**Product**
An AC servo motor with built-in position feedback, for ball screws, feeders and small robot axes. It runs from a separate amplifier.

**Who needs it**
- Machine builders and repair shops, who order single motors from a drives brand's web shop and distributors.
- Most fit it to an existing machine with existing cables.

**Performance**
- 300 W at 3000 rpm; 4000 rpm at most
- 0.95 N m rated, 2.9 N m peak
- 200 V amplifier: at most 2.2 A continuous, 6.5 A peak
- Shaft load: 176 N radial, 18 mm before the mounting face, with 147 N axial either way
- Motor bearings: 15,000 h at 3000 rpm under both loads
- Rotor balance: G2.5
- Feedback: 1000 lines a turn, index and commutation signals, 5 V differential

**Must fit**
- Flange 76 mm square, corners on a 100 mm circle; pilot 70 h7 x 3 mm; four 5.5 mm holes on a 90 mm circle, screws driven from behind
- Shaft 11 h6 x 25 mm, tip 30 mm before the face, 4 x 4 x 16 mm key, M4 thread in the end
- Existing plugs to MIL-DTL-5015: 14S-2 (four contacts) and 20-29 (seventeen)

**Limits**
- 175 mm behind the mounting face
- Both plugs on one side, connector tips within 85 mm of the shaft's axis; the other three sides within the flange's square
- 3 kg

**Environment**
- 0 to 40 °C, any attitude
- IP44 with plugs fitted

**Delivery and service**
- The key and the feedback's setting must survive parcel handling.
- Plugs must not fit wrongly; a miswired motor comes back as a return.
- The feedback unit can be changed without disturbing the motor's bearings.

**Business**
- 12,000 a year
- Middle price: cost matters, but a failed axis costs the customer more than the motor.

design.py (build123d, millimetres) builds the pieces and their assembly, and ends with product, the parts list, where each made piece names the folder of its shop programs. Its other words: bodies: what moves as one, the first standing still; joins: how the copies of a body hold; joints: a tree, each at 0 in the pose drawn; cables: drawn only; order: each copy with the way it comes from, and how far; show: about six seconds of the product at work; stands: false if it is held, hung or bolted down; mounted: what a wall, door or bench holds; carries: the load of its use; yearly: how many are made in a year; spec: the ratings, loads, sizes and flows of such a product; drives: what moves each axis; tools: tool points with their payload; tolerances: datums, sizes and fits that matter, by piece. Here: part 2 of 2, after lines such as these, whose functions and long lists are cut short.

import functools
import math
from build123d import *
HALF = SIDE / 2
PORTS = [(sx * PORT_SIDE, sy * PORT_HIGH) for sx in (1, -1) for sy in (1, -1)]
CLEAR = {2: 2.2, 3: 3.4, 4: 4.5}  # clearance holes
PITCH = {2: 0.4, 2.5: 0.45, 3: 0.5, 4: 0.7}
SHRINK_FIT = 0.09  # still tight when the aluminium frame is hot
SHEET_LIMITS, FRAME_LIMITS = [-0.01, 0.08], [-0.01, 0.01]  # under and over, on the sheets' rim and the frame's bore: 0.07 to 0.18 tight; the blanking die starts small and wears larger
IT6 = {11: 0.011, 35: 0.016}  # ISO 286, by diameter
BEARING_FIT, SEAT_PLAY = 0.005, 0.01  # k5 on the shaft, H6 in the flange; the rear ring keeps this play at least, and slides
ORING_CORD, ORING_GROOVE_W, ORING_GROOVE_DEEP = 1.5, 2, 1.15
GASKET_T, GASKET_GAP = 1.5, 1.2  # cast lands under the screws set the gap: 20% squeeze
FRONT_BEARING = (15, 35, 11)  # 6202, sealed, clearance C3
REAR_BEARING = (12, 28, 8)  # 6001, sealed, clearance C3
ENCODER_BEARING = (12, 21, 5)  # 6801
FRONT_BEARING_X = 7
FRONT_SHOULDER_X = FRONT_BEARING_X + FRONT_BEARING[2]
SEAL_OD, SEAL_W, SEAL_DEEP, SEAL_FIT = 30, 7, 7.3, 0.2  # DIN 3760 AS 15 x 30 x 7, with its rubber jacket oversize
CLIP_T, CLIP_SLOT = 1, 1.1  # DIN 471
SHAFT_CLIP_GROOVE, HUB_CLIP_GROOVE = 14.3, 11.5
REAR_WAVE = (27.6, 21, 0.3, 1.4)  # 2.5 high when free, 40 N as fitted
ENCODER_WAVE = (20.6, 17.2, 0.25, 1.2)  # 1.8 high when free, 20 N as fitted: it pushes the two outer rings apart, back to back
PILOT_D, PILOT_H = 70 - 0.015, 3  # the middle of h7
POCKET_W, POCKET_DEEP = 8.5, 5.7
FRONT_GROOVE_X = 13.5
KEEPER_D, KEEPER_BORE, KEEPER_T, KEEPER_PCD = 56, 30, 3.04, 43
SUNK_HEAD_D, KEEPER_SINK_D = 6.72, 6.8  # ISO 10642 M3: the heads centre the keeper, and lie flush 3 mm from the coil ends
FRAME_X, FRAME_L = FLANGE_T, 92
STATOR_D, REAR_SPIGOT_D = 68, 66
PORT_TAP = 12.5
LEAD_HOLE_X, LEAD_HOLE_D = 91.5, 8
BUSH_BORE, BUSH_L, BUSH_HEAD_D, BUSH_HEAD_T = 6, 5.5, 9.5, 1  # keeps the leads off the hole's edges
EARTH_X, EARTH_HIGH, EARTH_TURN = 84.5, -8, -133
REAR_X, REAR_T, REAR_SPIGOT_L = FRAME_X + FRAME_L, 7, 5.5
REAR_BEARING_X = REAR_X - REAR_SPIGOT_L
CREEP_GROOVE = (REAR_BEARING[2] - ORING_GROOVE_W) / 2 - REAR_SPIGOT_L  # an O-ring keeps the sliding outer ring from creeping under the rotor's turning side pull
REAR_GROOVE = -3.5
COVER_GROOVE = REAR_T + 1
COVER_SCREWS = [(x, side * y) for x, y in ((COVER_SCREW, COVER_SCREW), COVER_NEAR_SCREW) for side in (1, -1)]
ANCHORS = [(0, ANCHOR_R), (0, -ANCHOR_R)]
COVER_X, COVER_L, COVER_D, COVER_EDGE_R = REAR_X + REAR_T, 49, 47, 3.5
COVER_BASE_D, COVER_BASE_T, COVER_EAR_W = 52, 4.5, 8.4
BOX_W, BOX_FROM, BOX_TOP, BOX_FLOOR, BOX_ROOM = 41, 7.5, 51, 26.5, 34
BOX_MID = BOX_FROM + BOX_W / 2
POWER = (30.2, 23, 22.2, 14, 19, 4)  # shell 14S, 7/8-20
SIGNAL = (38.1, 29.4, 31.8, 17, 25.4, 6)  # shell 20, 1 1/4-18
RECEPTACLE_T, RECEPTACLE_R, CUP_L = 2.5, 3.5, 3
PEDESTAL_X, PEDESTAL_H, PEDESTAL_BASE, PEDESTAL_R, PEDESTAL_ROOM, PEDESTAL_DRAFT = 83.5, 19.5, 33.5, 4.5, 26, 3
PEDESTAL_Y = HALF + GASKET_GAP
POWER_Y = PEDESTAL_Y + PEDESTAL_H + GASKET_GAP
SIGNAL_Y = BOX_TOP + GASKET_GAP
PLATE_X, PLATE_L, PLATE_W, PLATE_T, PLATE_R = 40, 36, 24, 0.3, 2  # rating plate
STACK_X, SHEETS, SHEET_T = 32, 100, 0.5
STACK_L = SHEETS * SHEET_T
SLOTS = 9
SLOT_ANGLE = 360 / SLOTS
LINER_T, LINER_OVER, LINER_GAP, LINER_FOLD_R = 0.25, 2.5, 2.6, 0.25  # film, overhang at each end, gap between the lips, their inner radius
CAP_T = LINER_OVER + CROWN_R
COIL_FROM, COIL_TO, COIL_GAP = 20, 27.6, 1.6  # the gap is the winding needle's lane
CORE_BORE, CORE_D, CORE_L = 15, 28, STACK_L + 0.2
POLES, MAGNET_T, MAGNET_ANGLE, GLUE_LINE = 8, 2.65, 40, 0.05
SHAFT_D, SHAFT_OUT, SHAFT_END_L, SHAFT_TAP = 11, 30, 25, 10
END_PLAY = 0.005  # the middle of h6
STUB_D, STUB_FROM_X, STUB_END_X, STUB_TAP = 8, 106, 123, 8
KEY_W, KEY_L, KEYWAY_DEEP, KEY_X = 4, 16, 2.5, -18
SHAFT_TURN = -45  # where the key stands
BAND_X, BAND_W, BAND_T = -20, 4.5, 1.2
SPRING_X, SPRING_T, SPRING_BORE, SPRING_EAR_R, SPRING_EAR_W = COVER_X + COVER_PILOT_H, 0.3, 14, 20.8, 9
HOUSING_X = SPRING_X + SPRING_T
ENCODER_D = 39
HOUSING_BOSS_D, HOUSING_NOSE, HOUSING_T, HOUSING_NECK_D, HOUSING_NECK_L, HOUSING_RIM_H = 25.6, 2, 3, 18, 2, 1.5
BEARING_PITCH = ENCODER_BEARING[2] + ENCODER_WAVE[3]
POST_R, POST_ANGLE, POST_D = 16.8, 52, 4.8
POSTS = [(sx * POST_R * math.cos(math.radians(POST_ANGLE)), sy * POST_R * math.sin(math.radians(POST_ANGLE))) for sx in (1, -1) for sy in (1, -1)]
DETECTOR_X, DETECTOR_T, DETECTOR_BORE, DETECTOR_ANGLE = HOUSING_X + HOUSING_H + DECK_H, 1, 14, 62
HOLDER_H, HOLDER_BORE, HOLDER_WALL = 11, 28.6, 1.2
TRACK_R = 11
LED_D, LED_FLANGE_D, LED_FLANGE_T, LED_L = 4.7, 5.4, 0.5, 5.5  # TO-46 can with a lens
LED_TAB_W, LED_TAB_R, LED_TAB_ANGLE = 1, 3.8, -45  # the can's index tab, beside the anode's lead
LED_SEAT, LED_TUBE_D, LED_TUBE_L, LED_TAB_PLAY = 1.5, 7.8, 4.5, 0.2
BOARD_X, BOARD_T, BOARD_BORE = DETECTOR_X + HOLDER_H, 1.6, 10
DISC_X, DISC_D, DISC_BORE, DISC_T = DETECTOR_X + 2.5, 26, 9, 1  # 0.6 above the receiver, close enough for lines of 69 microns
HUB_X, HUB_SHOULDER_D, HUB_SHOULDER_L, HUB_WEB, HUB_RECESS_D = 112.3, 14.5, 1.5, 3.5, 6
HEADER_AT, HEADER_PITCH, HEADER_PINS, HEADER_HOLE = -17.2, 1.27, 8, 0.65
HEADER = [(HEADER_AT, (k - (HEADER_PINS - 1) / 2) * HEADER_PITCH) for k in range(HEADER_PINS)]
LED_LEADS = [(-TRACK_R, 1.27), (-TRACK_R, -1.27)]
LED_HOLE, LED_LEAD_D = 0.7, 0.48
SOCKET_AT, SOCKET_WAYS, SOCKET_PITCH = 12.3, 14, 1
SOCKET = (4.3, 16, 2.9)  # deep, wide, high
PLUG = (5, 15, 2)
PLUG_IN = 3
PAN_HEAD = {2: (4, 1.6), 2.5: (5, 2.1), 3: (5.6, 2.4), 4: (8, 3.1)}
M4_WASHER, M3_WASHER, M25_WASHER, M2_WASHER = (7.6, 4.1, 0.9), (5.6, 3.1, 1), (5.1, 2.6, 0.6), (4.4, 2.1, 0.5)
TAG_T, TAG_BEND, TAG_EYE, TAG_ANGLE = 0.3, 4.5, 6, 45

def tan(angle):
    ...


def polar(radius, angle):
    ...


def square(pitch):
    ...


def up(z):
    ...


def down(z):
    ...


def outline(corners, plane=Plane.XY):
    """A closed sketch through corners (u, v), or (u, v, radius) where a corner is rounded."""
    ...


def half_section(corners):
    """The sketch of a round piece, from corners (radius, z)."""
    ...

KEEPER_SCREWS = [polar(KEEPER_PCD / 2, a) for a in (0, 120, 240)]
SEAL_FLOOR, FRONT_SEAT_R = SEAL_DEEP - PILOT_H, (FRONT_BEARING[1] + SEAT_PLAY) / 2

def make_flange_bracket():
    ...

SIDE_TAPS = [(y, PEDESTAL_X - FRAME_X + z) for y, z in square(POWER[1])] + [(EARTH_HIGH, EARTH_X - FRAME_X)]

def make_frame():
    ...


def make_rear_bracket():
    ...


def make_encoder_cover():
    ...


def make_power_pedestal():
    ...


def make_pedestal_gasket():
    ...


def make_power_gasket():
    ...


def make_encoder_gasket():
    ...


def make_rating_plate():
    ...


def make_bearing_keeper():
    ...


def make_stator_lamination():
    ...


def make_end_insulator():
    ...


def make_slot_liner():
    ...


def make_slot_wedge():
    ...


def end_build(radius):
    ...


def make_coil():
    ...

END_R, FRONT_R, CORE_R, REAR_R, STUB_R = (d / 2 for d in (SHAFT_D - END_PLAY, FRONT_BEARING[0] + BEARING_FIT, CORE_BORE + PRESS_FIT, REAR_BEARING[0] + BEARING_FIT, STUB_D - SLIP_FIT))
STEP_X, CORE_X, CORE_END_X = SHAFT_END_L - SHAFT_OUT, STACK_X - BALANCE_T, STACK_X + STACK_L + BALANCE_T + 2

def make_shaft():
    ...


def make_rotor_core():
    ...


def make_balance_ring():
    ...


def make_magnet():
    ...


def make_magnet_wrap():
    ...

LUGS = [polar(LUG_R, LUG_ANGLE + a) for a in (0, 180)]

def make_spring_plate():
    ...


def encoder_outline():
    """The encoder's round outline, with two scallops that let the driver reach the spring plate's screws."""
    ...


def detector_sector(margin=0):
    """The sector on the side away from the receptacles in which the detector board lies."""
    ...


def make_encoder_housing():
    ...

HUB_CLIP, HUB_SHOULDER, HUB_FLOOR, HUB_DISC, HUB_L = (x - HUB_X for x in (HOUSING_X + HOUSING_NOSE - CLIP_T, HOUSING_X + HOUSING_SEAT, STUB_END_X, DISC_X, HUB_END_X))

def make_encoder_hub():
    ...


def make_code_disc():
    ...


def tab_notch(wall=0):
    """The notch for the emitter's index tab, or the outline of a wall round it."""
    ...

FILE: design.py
def make_holder_ring():
    inner, lean = HOLDER_BORE / 2, HOLDER_H * tan(0.6)
    with BuildPart() as holder:
        revolve(half_section([(inner, 0), (inner + HOLDER_WALL - lean, 0), (inner + HOLDER_WALL, HOLDER_H), (inner - lean, HOLDER_H)]), Axis.Z)
        with Locations(POSTS):
            Cone(POST_D / 2 - lean, POST_D / 2, HOLDER_H, align=(Align.CENTER, Align.CENTER, Align.MIN))
        # the emitter's seat hangs over the disc
        with BuildSketch(up(HOLDER_H)):
            with Locations((-TRACK_R, 0)):
                Circle(LED_TUBE_D / 2)
                Rectangle(inner - TRACK_R + 0.1, LED_TUBE_D - 1.6, align=(Align.MAX, Align.CENTER))
            add(tab_notch(1))
        extrude(amount=-LED_TUBE_L, taper=1)
        with Locations((-TRACK_R, 0, HOLDER_H)):
            CounterBoreHole(LED_D / 2 + 0.1, LED_FLANGE_D / 2 + 0.15, LED_SEAT)
        extrude(up(HOLDER_H) * tab_notch(), -LED_SEAT, mode=Mode.SUBTRACT)
        with Locations(POSTS):
            Cone(1.1, 1.1 + lean, HOLDER_H, align=(Align.CENTER, Align.CENTER, Align.MIN), mode=Mode.SUBTRACT)
        # stepped where it clamps the detector board
        extrude(detector_sector(1), DETECTOR_T, dir=(0, 0, 1), mode=Mode.SUBTRACT)
    return holder.part


def detector_outline():
    with BuildSketch() as sketch:
        Circle(ENCODER_D / 2)
        Circle(DETECTOR_BORE / 2, mode=Mode.SUBTRACT)
        add(detector_sector(), mode=Mode.INTERSECT)
    return sketch.sketch


def make_detector_board():
    with BuildPart() as board:
        extrude(detector_outline(), DETECTOR_T, dir=(0, 0, 1))
        with Locations([p for p in POSTS if p[0] < 0]):
            Hole(CLEAR[2] / 2)
        with Locations(HEADER):
            Hole(HEADER_HOLE / 2)
    return board.part


def make_main_board():
    with BuildPart() as board:
        extrude(encoder_outline(), BOARD_T)
        Hole(BOARD_BORE / 2)
        with Locations(POSTS):
            Hole(CLEAR[2] / 2)
        with Locations(HEADER):
            Hole(HEADER_HOLE / 2)
        with Locations(LED_LEADS):
            Hole(LED_HOLE / 2)
    return board.part


# ---------------------------------------------------------------- bought parts

ON_BASE = (Align.CENTER, Align.CENTER, Align.MIN)


def make_emitter():
    with BuildPart() as led:
        revolve(half_section([(0, 0), (LED_FLANGE_D / 2, 0), (LED_FLANGE_D / 2, LED_FLANGE_T), (LED_D / 2, LED_FLANGE_T), (LED_D / 2, LED_L, 2), (0, LED_L)]), Axis.Z)
        with Locations(Rot(0, 0, -LED_TAB_ANGLE)):
            Box(LED_TAB_R, LED_TAB_W, LED_FLANGE_T, align=(Align.MIN, Align.CENTER, Align.MIN))
        with Locations([(0, y, 0) for _, y in LED_LEADS]):
            Cylinder(LED_LEAD_D / 2, 4, align=(Align.CENTER, Align.CENTER, Align.MAX))
    return led.part


def make_board_stacker():
    with BuildPart() as stacker:
        with Locations((0, 0, 0), (0, 0, HOLDER_H - DETECTOR_T - 1)):
            Box(2.1, HEADER_PINS * HEADER_PITCH, 1, align=ON_BASE)
        with Locations([(0, y, -DETECTOR_T - 0.8) for _, y in HEADER]):
            Box(0.4, 0.4, HOLDER_H + BOARD_T + 1.6, align=ON_BASE)
    return stacker.part


def plug_body():
    """The plug's section has a rib off centre, so that it goes in one way only."""
    with BuildPart() as body:
        Box(*PLUG, align=(Align.MIN, Align.CENTER, Align.CENTER))
        with Locations((0, PLUG[1] / 4, PLUG[2] / 2)):
            Box(PLUG[0], 1, 0.4, align=(Align.MIN, Align.CENTER, Align.CENTER))
    return body.part


def make_harness_socket():
    with BuildPart() as socket:
        Box(*SOCKET, align=ON_BASE)
        with Locations((SOCKET[0] / 2 - PLUG_IN, 0, SOCKET[2] / 2)):
            add(plug_body(), mode=Mode.SUBTRACT)
    return socket.part


def make_harness_plug():
    with BuildPart() as plug:
        add(plug_body())
        with Locations((PLUG_IN, 0, 0)):
            Box(PLUG[0] - PLUG_IN, PLUG[1], SOCKET[2] - 0.1, align=(Align.MIN, Align.CENTER, Align.CENTER))
    return plug.part


POWER_PIN_R, POWER_PIN_ANGLES = 4, (135, 45, -45, -135)  # A to D, clockwise from the key: U, V, W, earth
POWER_PINS = [polar(POWER_PIN_R, a) for a in POWER_PIN_ANGLES]
SIGNAL_PINS = [polar(9.3, 30 * k + 15) for k in range(12)] + [polar(4, 72 * k) for k in range(5)]


def receptacle_shell(size, pins):
    """Square flange, threaded barrel with its key, and the insert; z = 0 is the flange's underside."""
    flange, holes, thread, barrel, rear, rear_l = size
    top, root, bore = RECEPTACLE_T + barrel, thread / 2 - 1, thread / 2 - 2
    with BuildPart() as shell:
        with BuildSketch():
            RectangleRounded(flange, flange, RECEPTACLE_R)
            with Locations(square(holes)):
                Circle(3.2 / 2, mode=Mode.SUBTRACT)
        extrude(amount=RECEPTACLE_T)
        revolve(half_section([(0, -rear_l), (rear / 2, -rear_l), (rear / 2, RECEPTACLE_T), (root, RECEPTACLE_T), (root, RECEPTACLE_T + 1.5), (thread / 2, RECEPTACLE_T + 2.5),
                              (thread / 2, top - 3), (root, top - 2), (root, top), (bore, top), (bore, RECEPTACLE_T + 1), (0, RECEPTACLE_T + 1)]), Axis.Z)
        with Locations((-bore, 0, RECEPTACLE_T)):
            Box(2, 1.6, barrel - 1, align=ON_BASE)
        with Locations(pins):
            Hole(1.6 / 2)
    return shell.part


def receptacle_contacts(size, pins):
    """Size 16 pins with solder cups."""
    rear_l = size[5]
    with BuildPart() as contact:
        revolve(half_section([(0, -rear_l - CUP_L), (1.3, -rear_l - CUP_L), (1.3, -rear_l), (0.8, -rear_l), (0.8, RECEPTACLE_T + 8, 0.6), (0, RECEPTACLE_T + 8)]), Axis.Z)
    with BuildPart() as contacts:
        with Locations(pins):
            add(contact.part)
    return contacts.part


def make_power_receptacle():
    return receptacle_shell(POWER, POWER_PINS)


def make_power_contacts():
    return receptacle_contacts(POWER, POWER_PINS)


def make_encoder_receptacle():
    return receptacle_shell(SIGNAL, SIGNAL_PINS)


def make_encoder_contacts():
    return receptacle_contacts(SIGNAL, SIGNAL_PINS)


def inner_ring(size):
    bore, outside, width = size
    r, land, edge = bore / 2, bore / 2 + 0.16 * (outside - bore), 0.4 if width > 5 else 0.3
    with BuildPart() as ring:
        revolve(half_section([(r + edge, 0), (land, 0), (land, width), (r + edge, width), (r, width - edge), (r, edge)]), Axis.Z)
    return ring.part


def outer_ring(size):
    """The outer ring with its two seals, which lie a little below its faces."""
    bore, outside, width = size
    r, land, lip = outside / 2, outside / 2 - 0.14 * (outside - bore), bore / 2 + 0.17 * (outside - bore)
    with BuildPart() as ring:
        revolve(half_section([(land, 0), (r - 0.3, 0), (r, 0.3), (r, width - 0.3), (r - 0.3, width), (land, width), (land, width - 0.3), (lip, width - 0.3), (lip, 0.3), (land, 0.3)]), Axis.Z)
    return ring.part


def make_front_bearing_inner():
    return inner_ring(FRONT_BEARING)


def make_front_bearing_outer():
    return outer_ring(FRONT_BEARING)


def make_rear_bearing_inner():
    return inner_ring(REAR_BEARING)


def make_rear_bearing_outer():
    return outer_ring(REAR_BEARING)


def make_encoder_bearing_inner():
    return inner_ring(ENCODER_BEARING)


def make_encoder_bearing_outer():
    return outer_ring(ENCODER_BEARING)


def make_shaft_seal():
    r, h, w = FRONT_BEARING[0] / 2, (SEAL_OD + SEAL_FIT - FRONT_BEARING[0]) / 2, SEAL_W
    case = [(0.93, 0), (1, 0.1), (1, 0.9), (0.93, 1), (0.76, 1), (0.72, 0.95), (0.72, 0.28)]
    lips = [(0.3, 0.28), (0.25, 0.42), (0.3, 0.56), (0.3, 0.76), (0.36, 0.8), (0.36, 0.88), (0.3, 0.95), (0.23, 0.95), (0, 0.72), (0.205, 0.28), (0.21, 0.18), (0, 0.1), (0, 0.04), (0.22, 0)]
    with BuildPart() as seal:
        with BuildSketch(Plane.XZ):
            Polygon(*[(r + a * h, b * w) for a, b in case], *[(r + a * w, b * w) for a, b in lips], align=None)
            with Locations((r + 0.34 * w, 0.66 * w)):
                Circle(0.07 * w)  # garter spring
        revolve(axis=Axis.Z)
    return seal.part


def wave_washer(outside, bore, thick, high):
    wave = (high - thick) / 2
    rims = [Edge.make_spline([(*polar(d / 2, a), wave + wave * math.cos(math.radians(3 * a))) for a in range(0, 360, 10)], periodic=True) for d in (bore, outside)]
    with BuildPart() as washer:
        extrude(Face.make_surface_from_curves(*rims), amount=thick, dir=(0, 0, 1))
    return washer.part


def make_wave_washer():
    return wave_washer(*REAR_WAVE)


def make_encoder_wave_washer():
    return wave_washer(*ENCODER_WAVE)


def circlip(groove, lug, back):
    inner, gap, wide, hole = groove / 2, 3.3, 3.4, 1.7
    across = (gap + wide) / 2
    with BuildPart() as ring:
        with BuildSketch() as flat:
            with Locations((0, 0.2 * back)):
                Circle(inner + 0.8 * back)
            with Locations((-across, -0.6 * inner), (across, -0.6 * inner)):
                Rectangle(wide, inner + lug, align=(Align.CENTER, Align.MAX))
            Circle(inner + lug, mode=Mode.INTERSECT)
            Circle(inner, mode=Mode.SUBTRACT)
            Rectangle(gap, inner + 2 * lug, align=(Align.CENTER, Align.MAX), mode=Mode.SUBTRACT)
            fillet(flat.vertices(), 0.15 * back)
            low = math.sqrt((inner + lug - hole) ** 2 - across**2)
            with Locations((-across, -low), (across, -low)):
                Circle(hole / 2, mode=Mode.SUBTRACT)
        extrude(amount=CLIP_T)
    return ring.part


def make_shaft_circlip():
    return circlip(SHAFT_CLIP_GROOVE, 3.6, 2.2)


def make_hub_circlip():
    return circlip(HUB_CLIP_GROOVE, 3.3, 1.8)


def make_key():
    with BuildPart() as key:
        with BuildSketch():
            SlotOverall(KEY_L, KEY_W)
        extrude(amount=KEY_W)
        chamfer(key.edges().group_by(Axis.Z)[0] + key.edges().group_by(Axis.Z)[-1], 0.2)
    return key.part


def oring(bore):
    with BuildPart() as ring:
        Torus((bore + ORING_CORD) / 2, ORING_CORD / 2)
    return ring.part


def make_front_o_ring():
    return oring(65)


def make_rear_o_ring():
    return oring(63)


def make_cover_o_ring():
    return oring(41)


def make_creep_o_ring():
    return oring(REAR_BEARING[1])


def pan_screw(thread, length):
    """ISO 7045, with its cross recess."""
    (head, high), r, tip = PAN_HEAD[thread], thread / 2, 0.12 * thread
    with BuildPart() as screw:
        revolve(half_section([(0, -length), (r - tip, -length), (r, tip - length), (r, 0), (head / 2, 0), (head / 2, high, 0.6 * high), (0, high)]), Axis.Z)
        for plane in (Plane.XZ, Plane.YZ):
            extrude(outline([(-0.26 * head, high), (-0.06 * head, 0.3 * high), (0.06 * head, 0.3 * high), (0.26 * head, high)], plane), 0.055 * head, both=True, mode=Mode.SUBTRACT)
    return screw.part


def make_bracket_screw():
    return pan_screw(4, 16)


def make_keeper_screw():
    head = SUNK_HEAD_D / 2
    with BuildPart() as screw:
        revolve(half_section([(0, -10), (1.2, -10), (1.5, -9.7), (1.5, 1.5 - head), (head, 0), (0, 0)]), Axis.Z)
        with BuildSketch(down(0)):
            RegularPolygon(2 / 2, 6, major_radius=False)
        extrude(amount=1.1, mode=Mode.SUBTRACT)
    return screw.part


def make_cover_screw():
    return pan_screw(3, 10)


def make_pedestal_screw():
    return pan_screw(3, 30)


def make_receptacle_screw():
    return pan_screw(3, 8)


def make_earth_screw():
    return pan_screw(3, 6)


def make_anchor_screw():
    return pan_screw(2.5, 5)


def make_spring_plate_screw():
    return pan_screw(2, 4)


def make_board_screw():
    return pan_screw(2, 16)


def make_hub_screw():
    with BuildPart() as screw:
        revolve(half_section([(0, -10), (1.15, -10), (1.5, -9.65), (1.5, 0), (2.75, 0), (2.75, 2.7), (2.5, 3), (0, 3)]), Axis.Z)
        with BuildSketch(down(3)):
            RegularPolygon(2.5 / 2, 6, major_radius=False)
        extrude(amount=1.6, mode=Mode.SUBTRACT)
    return screw.part


def spring_washer(outside, bore, thick):
    with BuildPart() as washer:
        Cylinder(outside / 2, thick, align=ON_BASE)
        Hole(bore / 2)
        with Locations(Location((outside / 2, 0, thick / 2), (30, 0, 0))):
            Box(outside / 2 + 1, 0.25, 4 * thick, mode=Mode.SUBTRACT)
    return washer.part


def make_m4_spring_washer():
    return spring_washer(*M4_WASHER)


def make_m3_spring_washer():
    return spring_washer(*M3_WASHER)


def make_anchor_washer():
    return spring_washer(*M25_WASHER)


def make_m2_spring_washer():
    return spring_washer(*M2_WASHER)


def make_earth_tag():
    with BuildPart() as tag:
        with BuildSketch():
            Circle(5.5 / 2)
            Rectangle(TAG_BEND, 3, align=(Align.MIN, Align.CENTER))
            Circle(3.2 / 2, mode=Mode.SUBTRACT)
        extrude(amount=TAG_T)
        with BuildSketch(Plane(Location((TAG_BEND, 0, 0), (0, -TAG_ANGLE, 0)))):
            Rectangle(TAG_EYE, 3, align=(Align.MIN, Align.CENTER))
            with Locations((TAG_EYE, 0)):
                Circle(3 / 2)
                Circle(1.4 / 2, mode=Mode.SUBTRACT)
        extrude(amount=TAG_T)
    return tag.part


def make_lead_bush():
    shank, bore = LEAD_HOLE_D / 2 - GLUE_LINE, BUSH_BORE / 2
    with BuildPart() as bush:
        revolve(half_section([(bore, -BUSH_L, 0.4), (shank - 0.3, -BUSH_L), (shank, 0.5 - BUSH_L), (shank, 0), (BUSH_HEAD_D / 2, 0), (BUSH_HEAD_D / 2, BUSH_HEAD_T, 0.4), (bore, BUSH_HEAD_T, 0.6)]), Axis.Z)
    return bush.part


def keyed_section(grow):
    """The outline round the shaft's end and its key."""
    with BuildSketch() as sketch:
        Circle(SHAFT_D / 2 + grow)
        with Locations((SHAFT_D / 2 - KEYWAY_DEEP + KEY_W / 2, 0)):
            RectangleRounded(KEY_W + 2 * grow, KEY_W + 2 * grow, 0.1 + grow)
    return sketch.sketch


def make_key_band():
    with BuildPart() as band:
        extrude(keyed_section(BAND_T), BAND_W)
        extrude(keyed_section(0), BAND_W, mode=Mode.SUBTRACT)
    return band.part


# ---------------------------------------------------------------- places

def axial(x, turn=0, at=(0, 0)):
    """On the motor's axis at station x, or beside it, with the piece's z toward the encoder."""
    return Plane(origin=(x, 0, HALF), x_dir=(0, 1, 0), z_dir=(1, 0, 0)).location * Rot(0, 0, turn) * Pos(*at)


def facing_front(x, at=(0, 0)):
    return axial(x, 0, at) * Rot(180, 0, 0)


def sideways(x, y, at=(0, 0)):
    """On the receptacle side, with the piece's z pointing away from the motor."""
    return Plane(origin=(x, y, HALF), x_dir=(1, 0, 0), z_dir=(0, 1, 0)).location * Pos(*at)


TEETH = [k * SLOT_ANGLE for k in range(SLOTS)]
SIGNAL_X = COVER_X + BOX_MID
SQUEEZE = (GASKET_T - GASKET_GAP) / 2
EARTH = sideways(EARTH_X, HALF, (0, -EARTH_HIGH)) * Rot(0, 0, EARTH_TURN)
PLUG_PLACE = axial(BOARD_X + BOARD_T + SOCKET[2] / 2, 0, (SOCKET_AT + SOCKET[0] / 2 - PLUG_IN, 0))

if __name__ == "__main__":
    lamination, insulator, liner, wedge, coil, magnet = make_stator_lamination(), make_end_insulator(), make_slot_liner(), make_slot_wedge(), make_coil(), make_magnet()
    small_inner, small_outer, m4_washer, m3_washer = make_encoder_bearing_inner(), make_encoder_bearing_outer(), make_m4_spring_washer(), make_m3_spring_washer()
    bracket_screw, keeper_screw, cover_screw, pedestal_screw = make_bracket_screw(), make_keeper_screw(), make_cover_screw(), make_pedestal_screw()
    receptacle_screw, anchor_screw, plate_screw, board_screw = make_receptacle_screw(), make_anchor_screw(), make_spring_plate_screw(), make_board_screw()
    bracket_seats = [facing_front(POCKET_DEEP, p) for p in PORTS] + [axial(COVER_X, 0, p) for p in PORTS]
    cover_seats = [axial(COVER_X + COVER_BASE_T, 0, p) for p in COVER_SCREWS]
    pedestal_seats = [sideways(PEDESTAL_X, POWER_Y + RECEPTACLE_T, p) for p in square(POWER[1])]
    receptacle_seats = [sideways(SIGNAL_X, SIGNAL_Y + RECEPTACLE_T, p) for p in square(SIGNAL[1])]
    keeper_seats = [axial(FRONT_SHOULDER_X + KEEPER_T - (KEEPER_SINK_D - SUNK_HEAD_D) / 2, 0, p) for p in KEEPER_SCREWS]
    earth_seat, hub_seat = EARTH * Pos(0, 0, TAG_T), axial(STUB_END_X + HUB_WEB)
    anchor_seats = [axial(HOUSING_X, 0, p) for p in ANCHORS]
    plate_seats, board_seats = [facing_front(SPRING_X, p) for p in LUGS], [axial(BOARD_X + BOARD_T, 0, p) for p in POSTS]
    m2_washer, anchor_washer, balance_ring = make_m2_spring_washer(), make_anchor_washer(), make_balance_ring()
    bearing_places = [axial(HOUSING_X + HOUSING_NOSE + k * BEARING_PITCH) for k in (0, 1)]
    assembly = Compound(children=[
        axial(FRAME_X) * make_frame(),  # Frame-1
        axial(0) * make_flange_bracket(),  # Flange bracket-1
        axial(REAR_X) * make_rear_bracket(),  # Rear bracket-1
        axial(COVER_X) * make_encoder_cover(),  # Encoder cover-1
        *[seat * m4_washer for seat in bracket_seats],  # M4 spring washer
        *[seat * Pos(0, 0, M4_WASHER[2]) * bracket_screw for seat in bracket_seats],  # Bracket screw
        *[seat * m3_washer for seat in cover_seats + pedestal_seats + receptacle_seats + [earth_seat, hub_seat]],  # M3 spring washer
        *[seat * m2_washer for seat in plate_seats + board_seats],  # M2 spring washer
        *[seat * anchor_washer for seat in anchor_seats],  # Anchor washer
        *[seat * Pos(0, 0, M3_WASHER[2]) * cover_screw for seat in cover_seats],  # Cover screw
        axial(FRONT_GROOVE_X + ORING_GROOVE_W / 2) * make_front_o_ring(),  # Front O-ring-1
        axial(REAR_X + REAR_GROOVE + ORING_GROOVE_W / 2) * make_rear_o_ring(),  # Rear O-ring-1
        axial(REAR_X + COVER_GROOVE + ORING_GROOVE_W / 2) * make_cover_o_ring(),  # Cover O-ring-1
        sideways(PLATE_X, HALF) * make_rating_plate(),  # Rating plate-1
        *[axial(STACK_X + k * SHEET_T) * lamination for k in range(SHEETS)],  # Stator lamination
        *[place * insulator for place in (facing_front(STACK_X), axial(STACK_X + STACK_L))],  # End insulator
        *[axial(STACK_X - LINER_OVER, a + SLOT_ANGLE / 2) * liner for a in TEETH],  # Slot liner
        *[axial(STACK_X - LINER_OVER, a + SLOT_ANGLE / 2) * wedge for a in TEETH],  # Slot wedge
        *[axial(STACK_X + STACK_L / 2, a) * coil for a in TEETH],  # Coil
        axial(0, SHAFT_TURN) * make_shaft(),  # Shaft-1
        axial(KEY_X, SHAFT_TURN, (SHAFT_D / 2 - KEYWAY_DEEP, 0)) * Rot(0, 90, 0) * make_key(),  # Key-1
        axial(STACK_X) * make_rotor_core(),  # Rotor core-1
        *[axial(x) * balance_ring for x in (CORE_X, STACK_X + CORE_L)],  # Balance ring
        *[axial(STACK_X, k * 360 / POLES) * magnet for k in range(POLES)],  # Magnet
        axial(STACK_X) * make_magnet_wrap(),  # Magnet wrap-1
        axial(FRONT_BEARING_X) * make_front_bearing_inner(),  # Front bearing inner-1
        axial(FRONT_BEARING_X) * make_front_bearing_outer(),  # Front bearing outer-1
        axial(FRONT_BEARING_X - CLIP_T) * make_shaft_circlip(),  # Shaft circlip-1
        axial(FRONT_SHOULDER_X) * make_bearing_keeper(),  # Bearing keeper-1
        *[seat * keeper_screw for seat in keeper_seats],  # Keeper screw
        axial(SEAL_FLOOR - SEAL_W) * make_shaft_seal(),  # Shaft seal-1
        axial(REAR_BEARING_X) * make_rear_bearing_inner(),  # Rear bearing inner-1
        axial(REAR_BEARING_X) * make_rear_bearing_outer(),  # Rear bearing outer-1
        axial(REAR_BEARING_X + REAR_BEARING[2]) * make_wave_washer(),  # Wave washer-1
        axial(REAR_X + CREEP_GROOVE + ORING_GROOVE_W / 2) * make_creep_o_ring(),  # Creep O-ring-1
        sideways(LEAD_HOLE_X, HALF) * make_lead_bush(),  # Lead bush-1
        EARTH * make_earth_tag(),  # Earth tag-1
        earth_seat * Pos(0, 0, M3_WASHER[2]) * make_earth_screw(),  # Earth screw-1
        sideways(PEDESTAL_X, HALF - SQUEEZE) * make_pedestal_gasket(),  # Pedestal gasket-1
        sideways(PEDESTAL_X, PEDESTAL_Y) * make_power_pedestal(),  # Power pedestal-1
        sideways(PEDESTAL_X, PEDESTAL_Y + PEDESTAL_H - SQUEEZE) * make_power_gasket(),  # Power gasket-1
        sideways(PEDESTAL_X, POWER_Y) * make_power_receptacle(),  # Power receptacle-1
        sideways(PEDESTAL_X, POWER_Y) * make_power_contacts(),  # Power contacts-1
        *[seat * Pos(0, 0, M3_WASHER[2]) * pedestal_screw for seat in pedestal_seats],  # Pedestal screw
        axial(SPRING_X) * make_spring_plate(),  # Spring plate-1
        *[seat * Pos(0, 0, M25_WASHER[2]) * anchor_screw for seat in anchor_seats],  # Anchor screw
        *[seat * Pos(0, 0, M2_WASHER[2]) * plate_screw for seat in plate_seats],  # Spring plate screw
        axial(HOUSING_X) * make_encoder_housing(),  # Encoder housing-1
        *[place * small_inner for place in bearing_places],  # Encoder bearing inner
        *[place * small_outer for place in bearing_places],  # Encoder bearing outer
        bearing_places[0] * Pos(0, 0, ENCODER_BEARING[2]) * make_encoder_wave_washer(),  # Encoder wave washer-1
        axial(HUB_X) * make_encoder_hub(),  # Encoder hub-1
        axial(HUB_X + HUB_CLIP) * make_hub_circlip(),  # Hub circlip-1
        hub_seat * Pos(0, 0, M3_WASHER[2]) * make_hub_screw(),  # Hub screw-1
        axial(DISC_X) * make_code_disc(),  # Code disc-1
        axial(DETECTOR_X) * make_detector_board(),  # Detector board-1
        axial(DETECTOR_X + DETECTOR_T, 0, (HEADER_AT, 0)) * make_board_stacker(),  # Board stacker-1
        axial(DETECTOR_X) * make_holder_ring(),  # Holder ring-1
        facing_front(BOARD_X - LED_SEAT + LED_FLANGE_T, (-TRACK_R, 0)) * make_emitter(),  # Emitter-1
        axial(BOARD_X) * make_main_board(),  # Main board-1
        *[seat * Pos(0, 0, M2_WASHER[2]) * board_screw for seat in board_seats],  # Board screw
        axial(BOARD_X + BOARD_T, 0, (SOCKET_AT, 0)) * make_harness_socket(),  # Harness socket-1
        PLUG_PLACE * make_harness_plug(),  # Harness plug-1
        sideways(SIGNAL_X, BOX_TOP - SQUEEZE) * make_encoder_gasket(),  # Encoder gasket-1
        sideways(SIGNAL_X, SIGNAL_Y) * make_encoder_receptacle(),  # Encoder receptacle-1
        sideways(SIGNAL_X, SIGNAL_Y) * make_encoder_contacts(),  # Encoder contacts-1
        *[seat * Pos(0, 0, M3_WASHER[2]) * receptacle_screw for seat in receptacle_seats],  # Receptacle screw
        axial(BAND_X, SHAFT_TURN) * make_key_band(),  # Key band-1
    ])


# ---------------------------------------------------------------- leads

def rounded(vector):
    return [round(c, 4) for c in vector]


def world(place, *point):
    return [round(c, 2) for c in (place * Pos(*point)).position]


def round_axis(radius, angle, x):
    return world(axial(x), *polar(radius, angle), 0)


def tangent(angle, way):
    y, z = polar(way, angle + 90)
    return [0, round(y, 3), round(z, 3)]


def coil_end(radius, angle):
    return round_axis(radius, angle, STACK_X + STACK_L + CAP_T + end_build(radius))


def cable(d, finish, *points):
    return {"d": d, "finish": finish, "through": [["stator", at, way] for at, way in points]}


REARWARD, FORWARD, OUTWARD, INWARD = [1, 0, 0], [-1, 0, 0], [0, 1, 0], [0, -1, 0]
LEAD_D, LEAD_R, LEAD_X = 1.3, 23, 94  # the leads are laced in a ring behind the coil ends; without the lacing cord
TURN_END = (75, 5, 9.5)  # where a lead turns up to its cup: angle before the cup, radius, height
RIBBON_R = 2.4


def link(first, last, radius, rise):
    """Winding wire from one coil's end over to another's."""
    x = coil_end(radius, first)[0] + rise
    over = [(round_axis(radius, a, x), tangent(a, 1)) for a in range(int(first) + 12, int(last) - 11, 16)]
    return cable(0.63, "copper", (coil_end(radius, first), REARWARD), *over, (coil_end(radius, last), FORWARD))


def slack_turn(pin, start, bulge):
    """A lead's spare turn in the pedestal, clockwise from start (angle, radius, height) and up into its cup: the receptacle lifts clear for soldering."""
    seat, cup = sideways(PEDESTAL_X, HALF), POWER_Y - HALF - POWER[5] - CUP_L
    end = Vector(POWER_PIN_ANGLES[pin] - 360, 0, 0) + Vector(TURN_END)

    def along(t):
        angle, radius, height = Vector(start) * (1 - t) + end * t
        return (seat * Pos(*polar(radius + 4 * bulge * t * (1 - t), angle), height)).position

    turn = [(rounded(along(t)), rounded((along(t + 0.05) - along(t - 0.05)).normalized())) for t in (0, 0.25, 0.5, 0.75, 1)]
    return turn + [(world(seat, *POWER_PINS[pin], cup), OUTWARD)]


def phase_lead(finish, start, way, radius, through, turn):
    """From a coil round the ring, out through the bush and up the pedestal. way: 1 or -1 round the axis; through: its place in the bush."""
    stop = 360 - 24 if way > 0 else 24
    ring = [(round_axis(radius, a, LEAD_X), tangent(a, way)) for a in range(stop, int(start) + 15 * way, -24 * way)][::-1]
    hole = [[LEAD_HOLE_X + through[0], y, HALF + through[1]] for y in (HALF - BUSH_L, HALF + BUSH_HEAD_T)]
    return cable(LEAD_D, finish, (coil_end(radius, start), REARWARD), *ring, *((point, OUTWARD) for point in hole), *turn)


def earth_lead(turn):
    tail = EARTH * Location((TAG_BEND, 0, 0), (0, -TAG_ANGLE, 0))
    return cable(LEAD_D, "green plastic", *((at, [-c for c in way]) for at, way in turn[::-1]), (world(tail, TAG_EYE, 0, TAG_T), rounded(-Plane(tail).z_dir)))


def harness():
    """Fourteen wires from the main board's plug to the receptacle's cups. They lie folded behind the board, so the cover draws off far enough to unplug them."""
    cups = sorted((world(sideways(SIGNAL_X, SIGNAL_Y), *p, -SIGNAL[5] - CUP_L) for p in SIGNAL_PINS[:12] + [SIGNAL_PINS[13], SIGNAL_PINS[16]]), key=lambda p: (p[2], -p[0]))
    colours = ["brown", "white", "orange", "white", "yellow", "white", "black", "red", "white", "purple", "white", "blue", "white", "grey"]
    wires, r, fold = [], RIBBON_R, -10
    for k, (cup, colour) in enumerate(zip(cups, colours)):
        x, y, z = world(PLUG_PLACE, PLUG[0], (k - (SOCKET_WAYS - 1) / 2) * SOCKET_PITCH, 0)
        loop = [(0, y, OUTWARD), (r, y + r, REARWARD), (2 * r, y, INWARD), (2 * r, fold, INWARD), (3 * r, fold - r, REARWARD), (4 * r, fold, OUTWARD), (2.8 * r, y + r, OUTWARD), (2.8 * r, BOX_FLOOR - 2, OUTWARD)]
        wires.append(cable(0.8, f"{colour} plastic", *((rounded([x + back, out, z]), way) for back, out, way in loop), (cup, OUTWARD)))
    return wires


# ---------------------------------------------------------------- product

def copies(name, count, first=1):
    return [f"{name}-{k}" for k in range(first, first + count)]


def made(folder, material, finish, **more):
    return {"folder": folder, "material": material, "finish": finish, **more}


def bought(name, material, finish, grams, **more):
    return {"bought": name, "material": material, "finish": finish, "grams": grams, **more}


def screw(name, finish="zinc steel"):
    return {"bought": name, "finish": finish}


def threads(thread, depth, starts, way):
    return [{"male": False, "d": thread, "pitch": PITCH[thread], "from": list(p), "to": [a + depth * b for a, b in zip(p, way)]} for p in starts]


def at_height(points, z):
    return [(x, y, z) for x, y in points]


def fit(radius, z, size):
    """The limits of a round face, on its diameter as drawn."""
    return {"at": rounded((radius, 0, z)), "size": size}


def put(names, way, travel):
    return {"put": [names] if isinstance(names, str) else names, "from": way, "travel": travel}


def in_place(names, how):
    return {"put": [names] if isinstance(names, str) else names, "in_place": how}


def radially(angle):
    return rounded([0, *polar(1, angle)])


PAINT, PLUS_Z, MINUS_Z, MINUS_X = "#2b2c2e paint", (0, 0, 1), (0, 0, -1), (-1, 0, 0)
POWER_NAME = "circular receptacle MS3102A14S-2P, 4 pins, 200 V 13 A, keyed"
SIGNAL_NAME = "circular receptacle MS3102A20-29P, 17 pins, keyed"
SHEET_COPIES = copies("Stator lamination", SHEETS)
COVER_WASHERS, PEDESTAL_WASHERS, RECEPTACLE_WASHERS = (copies("M3 spring washer", 4, first) for first in (1, 5, 9))
EARTH_WASHER, HUB_WASHER = copies("M3 spring washer", 2, 13)

product = {
    "name": "AC servo motor, 300 W, 3000 rpm, with encoder",
    "yearly": 12000,
    "pieces": {
        "Frame": made("frame", "aluminium 6063-T6", PAINT, threads=threads(4, PORT_TAP, at_height(PORTS, 0), PLUS_Z) + threads(4, PORT_TAP, at_height(PORTS, FRAME_L), MINUS_Z)
                      + threads(3, 6, [(HALF, y, z) for y, z in SIDE_TAPS], MINUS_X)),
        "Flange bracket": made("flange_bracket", "aluminium A380", PAINT),
        "Rear bracket": made("rear_bracket", "aluminium A380", PAINT),
        "Encoder cover": made("encoder_cover", "aluminium A380", PAINT),
        "Power pedestal": made("power_pedestal", "aluminium A380", PAINT),
        "Pedestal gasket": made("pedestal_gasket", "rubber NBR", "black rubber"),
        "Power gasket": made("power_gasket", "rubber NBR", "black rubber"),
        "Encoder gasket": made("encoder_gasket", "rubber NBR", "black rubber"),
        "Rating plate": made("rating_plate", "aluminium 1050-H14", "aluminium"),
        "Bearing keeper": made("bearing_keeper", "structural steel S355", "zinc steel"),
        "Stator lamination": made("stator_lamination", "electrical steel M400-50A", "grey steel"),
        "End insulator": made("end_insulator", "PBT-GF30 V0", "white plastic"),
        "Slot liner": made("slot_liner", "PET", "#e8e2c8 plastic"),
        "Slot wedge": made("slot_wedge", "phenolic laminate", "#7a4a22 plastic"),
        "Shaft": made("shaft", "steel C45", "bright steel"),
        "Rotor core": made("rotor_core", "sintered steel", "steel"),
        "Balance ring": made("balance_ring", "brass C360", "brass"),
        "Spring plate": made("spring_plate", "stainless spring steel 301", "stainless steel", flexible=True),  # a torque arm: it sits unstressed, and follows the shaft sideways and along the axis
        "Encoder housing": made("encoder_housing", "aluminium A380", "aluminium"),
        "Encoder hub": made("encoder_hub", "stainless steel 303", "stainless steel"),
        "Holder ring": made("holder_ring", "PBT-GF30", "black plastic"),
        "Detector board": made("detector_board", "FR4", "green plastic"),
        "Main board": made("main_board", "FR4", "green plastic"),
        "Coil": bought("enamelled copper winding wire 0.56 mm, class F, 55 turns a motor stator coil", "copper", "copper", 16.9),
        "Magnet": bought("sintered NdFeB arc magnet N38SH, R16.7 x R14.05 x 40 deg x 50, nickel plated", "NdFeB", "nickel", 10.6),
        "Magnet wrap": bought("glass banding tape with epoxy, three turns of 0.1 mm", "glass fibre", "#d8c890 plastic", 3),
        "Front bearing inner": {"bought": "BEARING 6202", "grams": 12},
        "Front bearing outer": {"bought": "BEARING 6202", "grams": 33},
        "Rear bearing inner": {"bought": "BEARING 6001", "grams": 6},
        "Rear bearing outer": {"bought": "BEARING 6001", "grams": 16},
        "Encoder bearing inner": {"bought": "BEARING 6801", "grams": 2},
        "Encoder bearing outer": {"bought": "BEARING 6801", "grams": 4},
        "Shaft seal": bought("rotary shaft seal 15 x 30 x 7, type AS, fkm", "rubber FKM", "black rubber", 8.2),
        "Wave washer": bought("wave spring washer for bearing 6001, 27.6 x 21 x 0.3, 40 N", "spring steel", "bright steel", 0.59, flexible=True),
        "Encoder wave washer": bought("wave spring washer for bearing 6801, 20.6 x 17.2 x 0.25, 20 N", "spring steel", "bright steel", 0.2, flexible=True),
        "Shaft circlip": bought("shaft circlip DIN 471 15 x 1, groove 14.3 x 1.1", "spring steel", "blackened spring steel", 0.72, flexible=True),
        "Hub circlip": bought("shaft circlip DIN 471 12 x 1, groove 11.5 x 1.1", "spring steel", "blackened spring steel", 0.5, flexible=True),

        "Key": bought("parallel key DIN6885 A 4 x 4 x 16, steel C45", "steel C45", "bright steel", 1.9),
        "Front O-ring": {"bought": "ORING 65x1.5", "material": "rubber NBR", "finish": "black rubber"},
        "Rear O-ring": {"bought": "ORING 63x1.5", "material": "rubber NBR", "finish": "black rubber"},
        "Cover O-ring": {"bought": "ORING 41x1.5", "material": "rubber NBR", "finish": "black rubber"},
        "Creep O-ring": {"bought": "ORING 28x1.5", "material": "rubber NBR", "finish": "black rubber"},
        "Power receptacle": bought(POWER_NAME, "aluminium", "#1e2018 paint", 17),
        "Power contacts": bought(POWER_NAME, "brass", "gold", 2),
        "Encoder receptacle": bought(SIGNAL_NAME, "aluminium", "#1a1a1c paint", 30),
        "Encoder contacts": bought(SIGNAL_NAME, "brass", "gold", 7),
        "Lead bush": bought("cable grommet bush, nylon, for an 8 mm hole, 6 mm bore", "PA6", "black plastic", 0.2),
        "Earth tag": bought("solder tag M3, tail bent up 45 deg", "brass, tinned", "tinned", 0.1),
        "Code disc": bought("glass encoder code disc 26 x 9 x 1, 1000 lines, index, commutation for 8 poles", "glass", "clear", 1.2),
        "Emitter": bought("collimated infrared LED for encoders, TO-46 with lens, 850 nm, 20 mA", "steel", "nickel", 0.3),
        "Board stacker": bought("board stacker pin header 1x8, 1.27 mm pitch, 10 mm", "brass, gold flash", "gold", 0.2),
        "Harness socket": bought("wire-to-board socket SM14B-SRSS-TB, 14 ways, 1 mm pitch, side entry", "PA6", "white plastic", 0.25),
        "Harness plug": bought("keyed crimp plug SHR-14V-S, 14 ways, 1 mm pitch", "PBT", "white plastic", 0.15),
        "Bracket screw": screw("ISO7045 M4x16", "blackened steel"),
        "Keeper screw": screw("ISO10642 M3x10"),
        "Cover screw": screw("ISO7045 M3x10", "blackened steel"),
        "Pedestal screw": screw("ISO7045 M3x30", "blackened steel"),  # their holes pass through the frame's wall and are shut by thread sealant, which isn't drawn
        "Receptacle screw": screw("ISO7045 M3x8", "blackened steel"),
        "Earth screw": screw("ISO7045 M3x6"),
        "Anchor screw": screw("ISO7045 M2.5x5"),
        "Spring plate screw": screw("ISO7045 M2x4"),
        "Board screw": screw("ISO7045 M2x16"),
        "Hub screw": screw("ISO4762 M3x10"),
        "M4 spring washer": bought("spring lock washer M4, DIN 127 B, 4.1 x 7.6 x 0.9", "zinc steel", "blackened steel", 0.19),
        "M3 spring washer": bought("spring lock washer M3, DIN 7980, square section, 3.1 x 5.6 x 1", "zinc steel", "blackened steel", 0.1),
        "Anchor washer": bought("spring lock washer M2.5, DIN 127 B, 2.6 x 5.1 x 0.6", "zinc steel", "zinc steel", 0.05),
        "M2 spring washer": bought("spring lock washer M2, DIN 127 B, 2.1 x 4.4 x 0.5", "zinc steel", "zinc steel", 0.03),
        "Key band": bought("rubber band 4.5 mm wide", "rubber NR", "#b08414 rubber", 0.2),
    },
    "bodies": {
        "stator": ["Frame-1"],
        "rotor": ["Shaft-1", "Key-1", "Rotor core-1", *copies("Balance ring", 2), *copies("Magnet", POLES), "Magnet wrap-1", "Front bearing inner-1", "Rear bearing inner-1", "Shaft circlip-1", "Encoder hub-1",
                  *copies("Encoder bearing inner", 2), "Hub circlip-1", "Hub screw-1", HUB_WASHER, "Code disc-1", "Key band-1"],
    },
    "joins": [
        *[[sheet, following, "weld"] for sheet, following in zip(SHEET_COPIES, SHEET_COPIES[1:])],  # a laser seam down each notch, without filler, makes the pack
        *[[sheet, "Frame-1", "press"] for sheet in SHEET_COPIES],  # a shrink fit, in a frame heated to 180 C
        *[[coil, insulator, "tie"] for coil in copies("Coil", SLOTS) for insulator in copies("End insulator", 2)],
        *[[insulator, sheet, "glue"] for insulator, sheet in zip(copies("End insulator", 2), (SHEET_COPIES[0], SHEET_COPIES[-1]))],  # by the impregnating varnish, as are liners and wedges
        *[[liner, coil, "glue"] for liner, coil in zip(copies("Slot liner", SLOTS), copies("Coil", SLOTS))],
        *[[wedge, coil, "glue"] for wedge, coil in zip(copies("Slot wedge", SLOTS), copies("Coil", SLOTS))],
        *[[part, "Shaft-1", "press"] for part in ("Rotor core-1", *copies("Balance ring", 2))],  # shrink fits too, at 300 C and before the magnets
        ["Key-1", "Shaft-1", "press"],
        *[[magnet, "Rotor core-1", "glue"] for magnet in copies("Magnet", POLES)],
        *[["Magnet wrap-1", magnet, "glue"] for magnet in copies("Magnet", POLES)],
        ["Front bearing inner-1", "Shaft-1", "press"], ["Rear bearing inner-1", "Shaft-1", "press"], ["Shaft seal-1", "Flange bracket-1", "press"],
        *[[ring, "Encoder hub-1", "glue"] for ring in copies("Encoder bearing inner", 2)],
        *[[ring, "Encoder housing-1", "glue"] for ring in copies("Encoder bearing outer", 2)],  # the compound cures under the wave washer's preload
        ["Code disc-1", "Encoder hub-1", "glue"],  # centred on its own track within 0.005, under a camera and in the pilot's play, before the bond cures
        ["Board stacker-1", "Detector board-1", "solder"], ["Board stacker-1", "Main board-1", "solder"], ["Emitter-1", "Main board-1", "solder"], ["Harness socket-1", "Main board-1", "solder"],
        ["Harness plug-1", "Harness socket-1", "press"],  # held by its friction lock and contacts
        ["Lead bush-1", "Frame-1", "glue"],  # set in silicone, which also holds the leads in it
        ["Rating plate-1", "Frame-1", "glue"],
        ["Key band-1", "Shaft-1", "tie"],  # stretched over shaft and key, and taken off before use
    ],
    "tolerances": {
        "Stator lamination": {"features": [fit((STATOR_D + SHRINK_FIT) / 2, SHEET_T / 2, SHEET_LIMITS)]},
        "Frame": {"features": [fit(STATOR_D / 2, FRAME_L / 2, FRAME_LIMITS)]},
        "Shaft": {"features": [
            fit(-END_R, KEY_X, rounded((END_PLAY - IT6[SHAFT_D], END_PLAY))),  # 11 h6
            fit(FRONT_R, FRONT_BEARING_X + FRONT_BEARING[2] / 2, "js5"),  # 15 k5
            fit(CORE_R, STACK_X + STACK_L / 2, "js5"),  # 0.008 to 0.034 tight in the core
            fit(REAR_R, REAR_BEARING_X + REAR_BEARING[2] / 2, "js5")]},  # 12 k5
        "Flange bracket": {"features": [
            fit(PILOT_D / 2, -PILOT_H / 2, "js7"),  # 70 h7
            fit(FRONT_SEAT_R, FRONT_BEARING_X + FRONT_BEARING[2] / 2, rounded((-SEAT_PLAY, IT6[FRONT_BEARING[1]] - SEAT_PLAY)))]},  # 35 H6
    },
    "joints": [{"name": "shaft", "type": "hinge", "on": "stator", "moves": "rotor", "at": [0, 0, HALF], "axis": [-1, 0, 0]}],
    # 165 turns a phase on 0.41 mWb a pole give 0.55 N m/A when warm; at the shaft, 0.95 N m at 1.9 A and 2.9 N m at 5.7 A; 4000 rpm at most
    "drives": [{"joint": "shaft", "by": ["Coil-1", "Magnet-1"], "rated": 0.95, "peak": 2.9, "speed": 4000 * 6, "brake": False}],
    "tools": [{"on": "Shaft-1", "at": [KEY_X, 0, HALF], "payload_kg": 18}],
    # Power: three phases from the servo amplifier, 200 V class, 1.9 A rated and 5.7 A peak, on pins A, B, C of the power receptacle (13 A);
    #   0.5 mm2 leads U, V, W (red, white, black) reach the first coil of each phase, in the order that turns the shaft anticlockwise, seen from its end;
    #   pin D is earthed to the frame under a screw of its own.
    # Encoder: 5 V, 0.25 A with all pairs terminated, from the amplifier on the encoder receptacle; the harness carries it to the main board, and six RS-422 pairs (A, B, Z, U, V, W) back.
    #   The main board feeds the emitter through its resistor and the detector board through the stacker.
    # There is no brake and no fan; fuses, overload trip, contactor and stop button are in the amplifier's cabinet.
    "cables": [
        phase_lead("red plastic", TEETH[7], 1, LEAD_R, (-0.5, -1.5), slack_turn(0, (-65, 7.5, 8), 3)),
        phase_lead("white plastic", TEETH[4], -1, LEAD_R, (1.5, 0), slack_turn(1, (-90, 11, 10), 1.5)),
        phase_lead("black plastic", TEETH[1], -1, LEAD_R + 2, (-0.5, 1.5), slack_turn(2, (-45, 8.5, 6), 2.5)),
        earth_lead(slack_turn(3, (-325, 9, 8), 2)),
        *[link(a, a + SLOT_ANGLE, COIL_TO + 0.4 - k % 3, 1.7) for k, a in enumerate(TEETH) if k % 3],  # from coil to coil within a phase
        link(TEETH[0], TEETH[3], 20.6, 2.8), link(TEETH[3], TEETH[6], 21.5, 2.8),  # the star point
        *harness(),
    ],
    "order": [
        # the sheets come from the die as a counted stack, and are pressed on a mandrel with slot keys and welded
        {"group": "stator pack", "steps": [{"put": [SHEET_COPIES[0]]}, *[put(sheet, REARWARD, 10) for sheet in SHEET_COPIES[1:]]]},
        {"group": "wound stator", "steps": [
            {"put": ["@stator pack"]}, put(copies("Slot liner", SLOTS), REARWARD, 60), put("End insulator-1", FORWARD, 15), put("End insulator-2", REARWARD, 15),
            in_place(copies("Coil", SLOTS), "wound"), put(copies("Slot wedge", SLOTS), REARWARD, 65)]},
        # the keeper is screwed down on the bench, away from the magnets
        {"group": "front end", "steps": [
            {"put": ["Flange bracket-1"]}, put(["Front bearing inner-1", "Front bearing outer-1"], REARWARD, 15), put("Bearing keeper-1", REARWARD, 10),
            put(copies("Keeper screw", 3), REARWARD, 15), put("Front O-ring-1", REARWARD, 15)]},
        # the magnets are bonded unmagnetised; the wrapped rotor is magnetised, then balanced
        {"group": "balanced rotor", "steps": [
            {"put": ["Shaft-1"]}, put("Balance ring-1", REARWARD, 100), put("Rotor core-1", REARWARD, 100), put("Balance ring-2", REARWARD, 50),
            *[put(magnet, radially(k * 360 / POLES), 15) for k, magnet in enumerate(copies("Magnet", POLES))], in_place("Magnet wrap-1", "wound")]},
        # a sleeve through the seal's bore presses on the front bearing's inner ring, and the circlip follows the same way
        {"group": "rotor in flange", "steps": [
            {"put": ["@balanced rotor"]}, put(["Rear bearing inner-1", "Rear bearing outer-1"], REARWARD, 35),
            put("@front end", FORWARD, 55), put("Shaft circlip-1", FORWARD, 45), put("Shaft seal-1", FORWARD, 40)]},
        {"group": "rear end", "steps": [
            {"put": ["Rear bracket-1"]}, put("Wave washer-1", FORWARD, 15), put("Creep O-ring-1", FORWARD, 10), put("Rear O-ring-1", FORWARD, 10), put("Cover O-ring-1", REARWARD, 10)]},
        {"group": "detector", "steps": [{"put": ["Detector board-1"]}, put("Board stacker-1", REARWARD, 15)]},
        {"group": "driver board", "steps": [{"put": ["Main board-1"]}, put("Harness socket-1", REARWARD, 10)]},
        # the boards are shifted in their screws' play until A and B stand a quarter of a line apart, and clamped there
        {"group": "encoder", "steps": [
            {"put": ["Encoder housing-1"]}, put(["Encoder bearing inner-2", "Encoder bearing outer-2"], FORWARD, 20), put("Encoder wave washer-1", FORWARD, 15),
            put(["Encoder bearing inner-1", "Encoder bearing outer-1"], FORWARD, 20), put("Encoder hub-1", REARWARD, 25), put("Hub circlip-1", FORWARD, 10),
            put("Spring plate-1", FORWARD, 10), put(copies("M2 spring washer", 2), FORWARD, 10), put(copies("Spring plate screw", 2), FORWARD, 10),
            put("@detector", REARWARD, 15), put("Code disc-1", REARWARD, 20), put("Holder ring-1", REARWARD, 20), put("Emitter-1", REARWARD, 10),
            put("@driver board", REARWARD, 10), put(copies("M2 spring washer", 4, 3), REARWARD, 10), put(copies("Board screw", 4), REARWARD, 20)]},
        {"group": "cover", "steps": [
            {"put": ["Encoder cover-1"]}, put("Encoder gasket-1", OUTWARD, 10), put(["Encoder receptacle-1", "Encoder contacts-1"], OUTWARD, 15),
            put(RECEPTACLE_WASHERS, OUTWARD, 25), put(copies("Receptacle screw", 4), OUTWARD, 30)]},
        {"put": ["Frame-1"]}, put("@wound stator", FORWARD, 90), put("Lead bush-1", OUTWARD, 10), put("@rotor in flange", FORWARD, 125),
        put(copies("M4 spring washer", 4), FORWARD, 15), put(copies("Bracket screw", 4), FORWARD, 30),
        put("@rear end", REARWARD, 35), put(copies("M4 spring washer", 4, 5), REARWARD, 20), put(copies("Bracket screw", 4, 5), REARWARD, 35),
        put("Earth tag-1", OUTWARD, 10), put(EARTH_WASHER, OUTWARD, 10), put("Earth screw-1", OUTWARD, 15),
        put("Pedestal gasket-1", OUTWARD, 10), put("Power pedestal-1", OUTWARD, 15), put("Power gasket-1", OUTWARD, 10), put(["Power receptacle-1", "Power contacts-1"], OUTWARD, 15),
        put(PEDESTAL_WASHERS, OUTWARD, 20), put(copies("Pedestal screw", 4), OUTWARD, 45),
        put("@encoder", REARWARD, 20), put(copies("Anchor washer", 2), REARWARD, 35), put(copies("Anchor screw", 2), REARWARD, 40), put("Harness plug-1", OUTWARD, 10),
        # commutation: direct current from U to V pulls the rotor to a pole, and the shaft is held there; the hub is turned by its slot until the U track switches,
        # and held while its screw is tightened to 1.2 N m (it then slips at 0.8 N m, forty times what the disc asks); the anchor slots trim it against the back-EMF
        put(HUB_WASHER, REARWARD, 25), put("Hub screw-1", REARWARD, 35),
        put("@cover", REARWARD, 45), put(COVER_WASHERS, REARWARD, 50), put(copies("Cover screw", 4), REARWARD, 60),
        put("Rating plate-1", OUTWARD, 10), put("Key-1", radially(SHAFT_TURN), 10), put("Key band-1", FORWARD, 20),
    ],
    "show": [{"move": {"shaft": 90}, "seconds": 0.7}, {"move": {"shaft": 180}, "seconds": 0.7}, {"move": {"shaft": 1260}, "seconds": 2.6, "steady": True}, {"move": {"shaft": 0}, "seconds": 2}],
    "stands": False,
    "mounted": ["Flange bracket-1"],
    "carries": [{"on": ["Shaft-1"], "newtons": 176}],
    "spec": {
        "grams": 2600, "volts": 200, "watts": 300, "ip": 44,
        "mates": [["Flange bracket-1", "PCD 90"]],
        "loads": [{"on": "Shaft-1", "newtons": 176, "way": [0, 0, -1], "at": [KEY_X, 0, HALF]}, {"on": "Shaft-1", "newtons": 147, "way": [1, 0, 0], "at": [-SHAFT_OUT, 0, HALF]},
                  {"joint": "shaft", "newton_metres": 2.9}],
    },
}
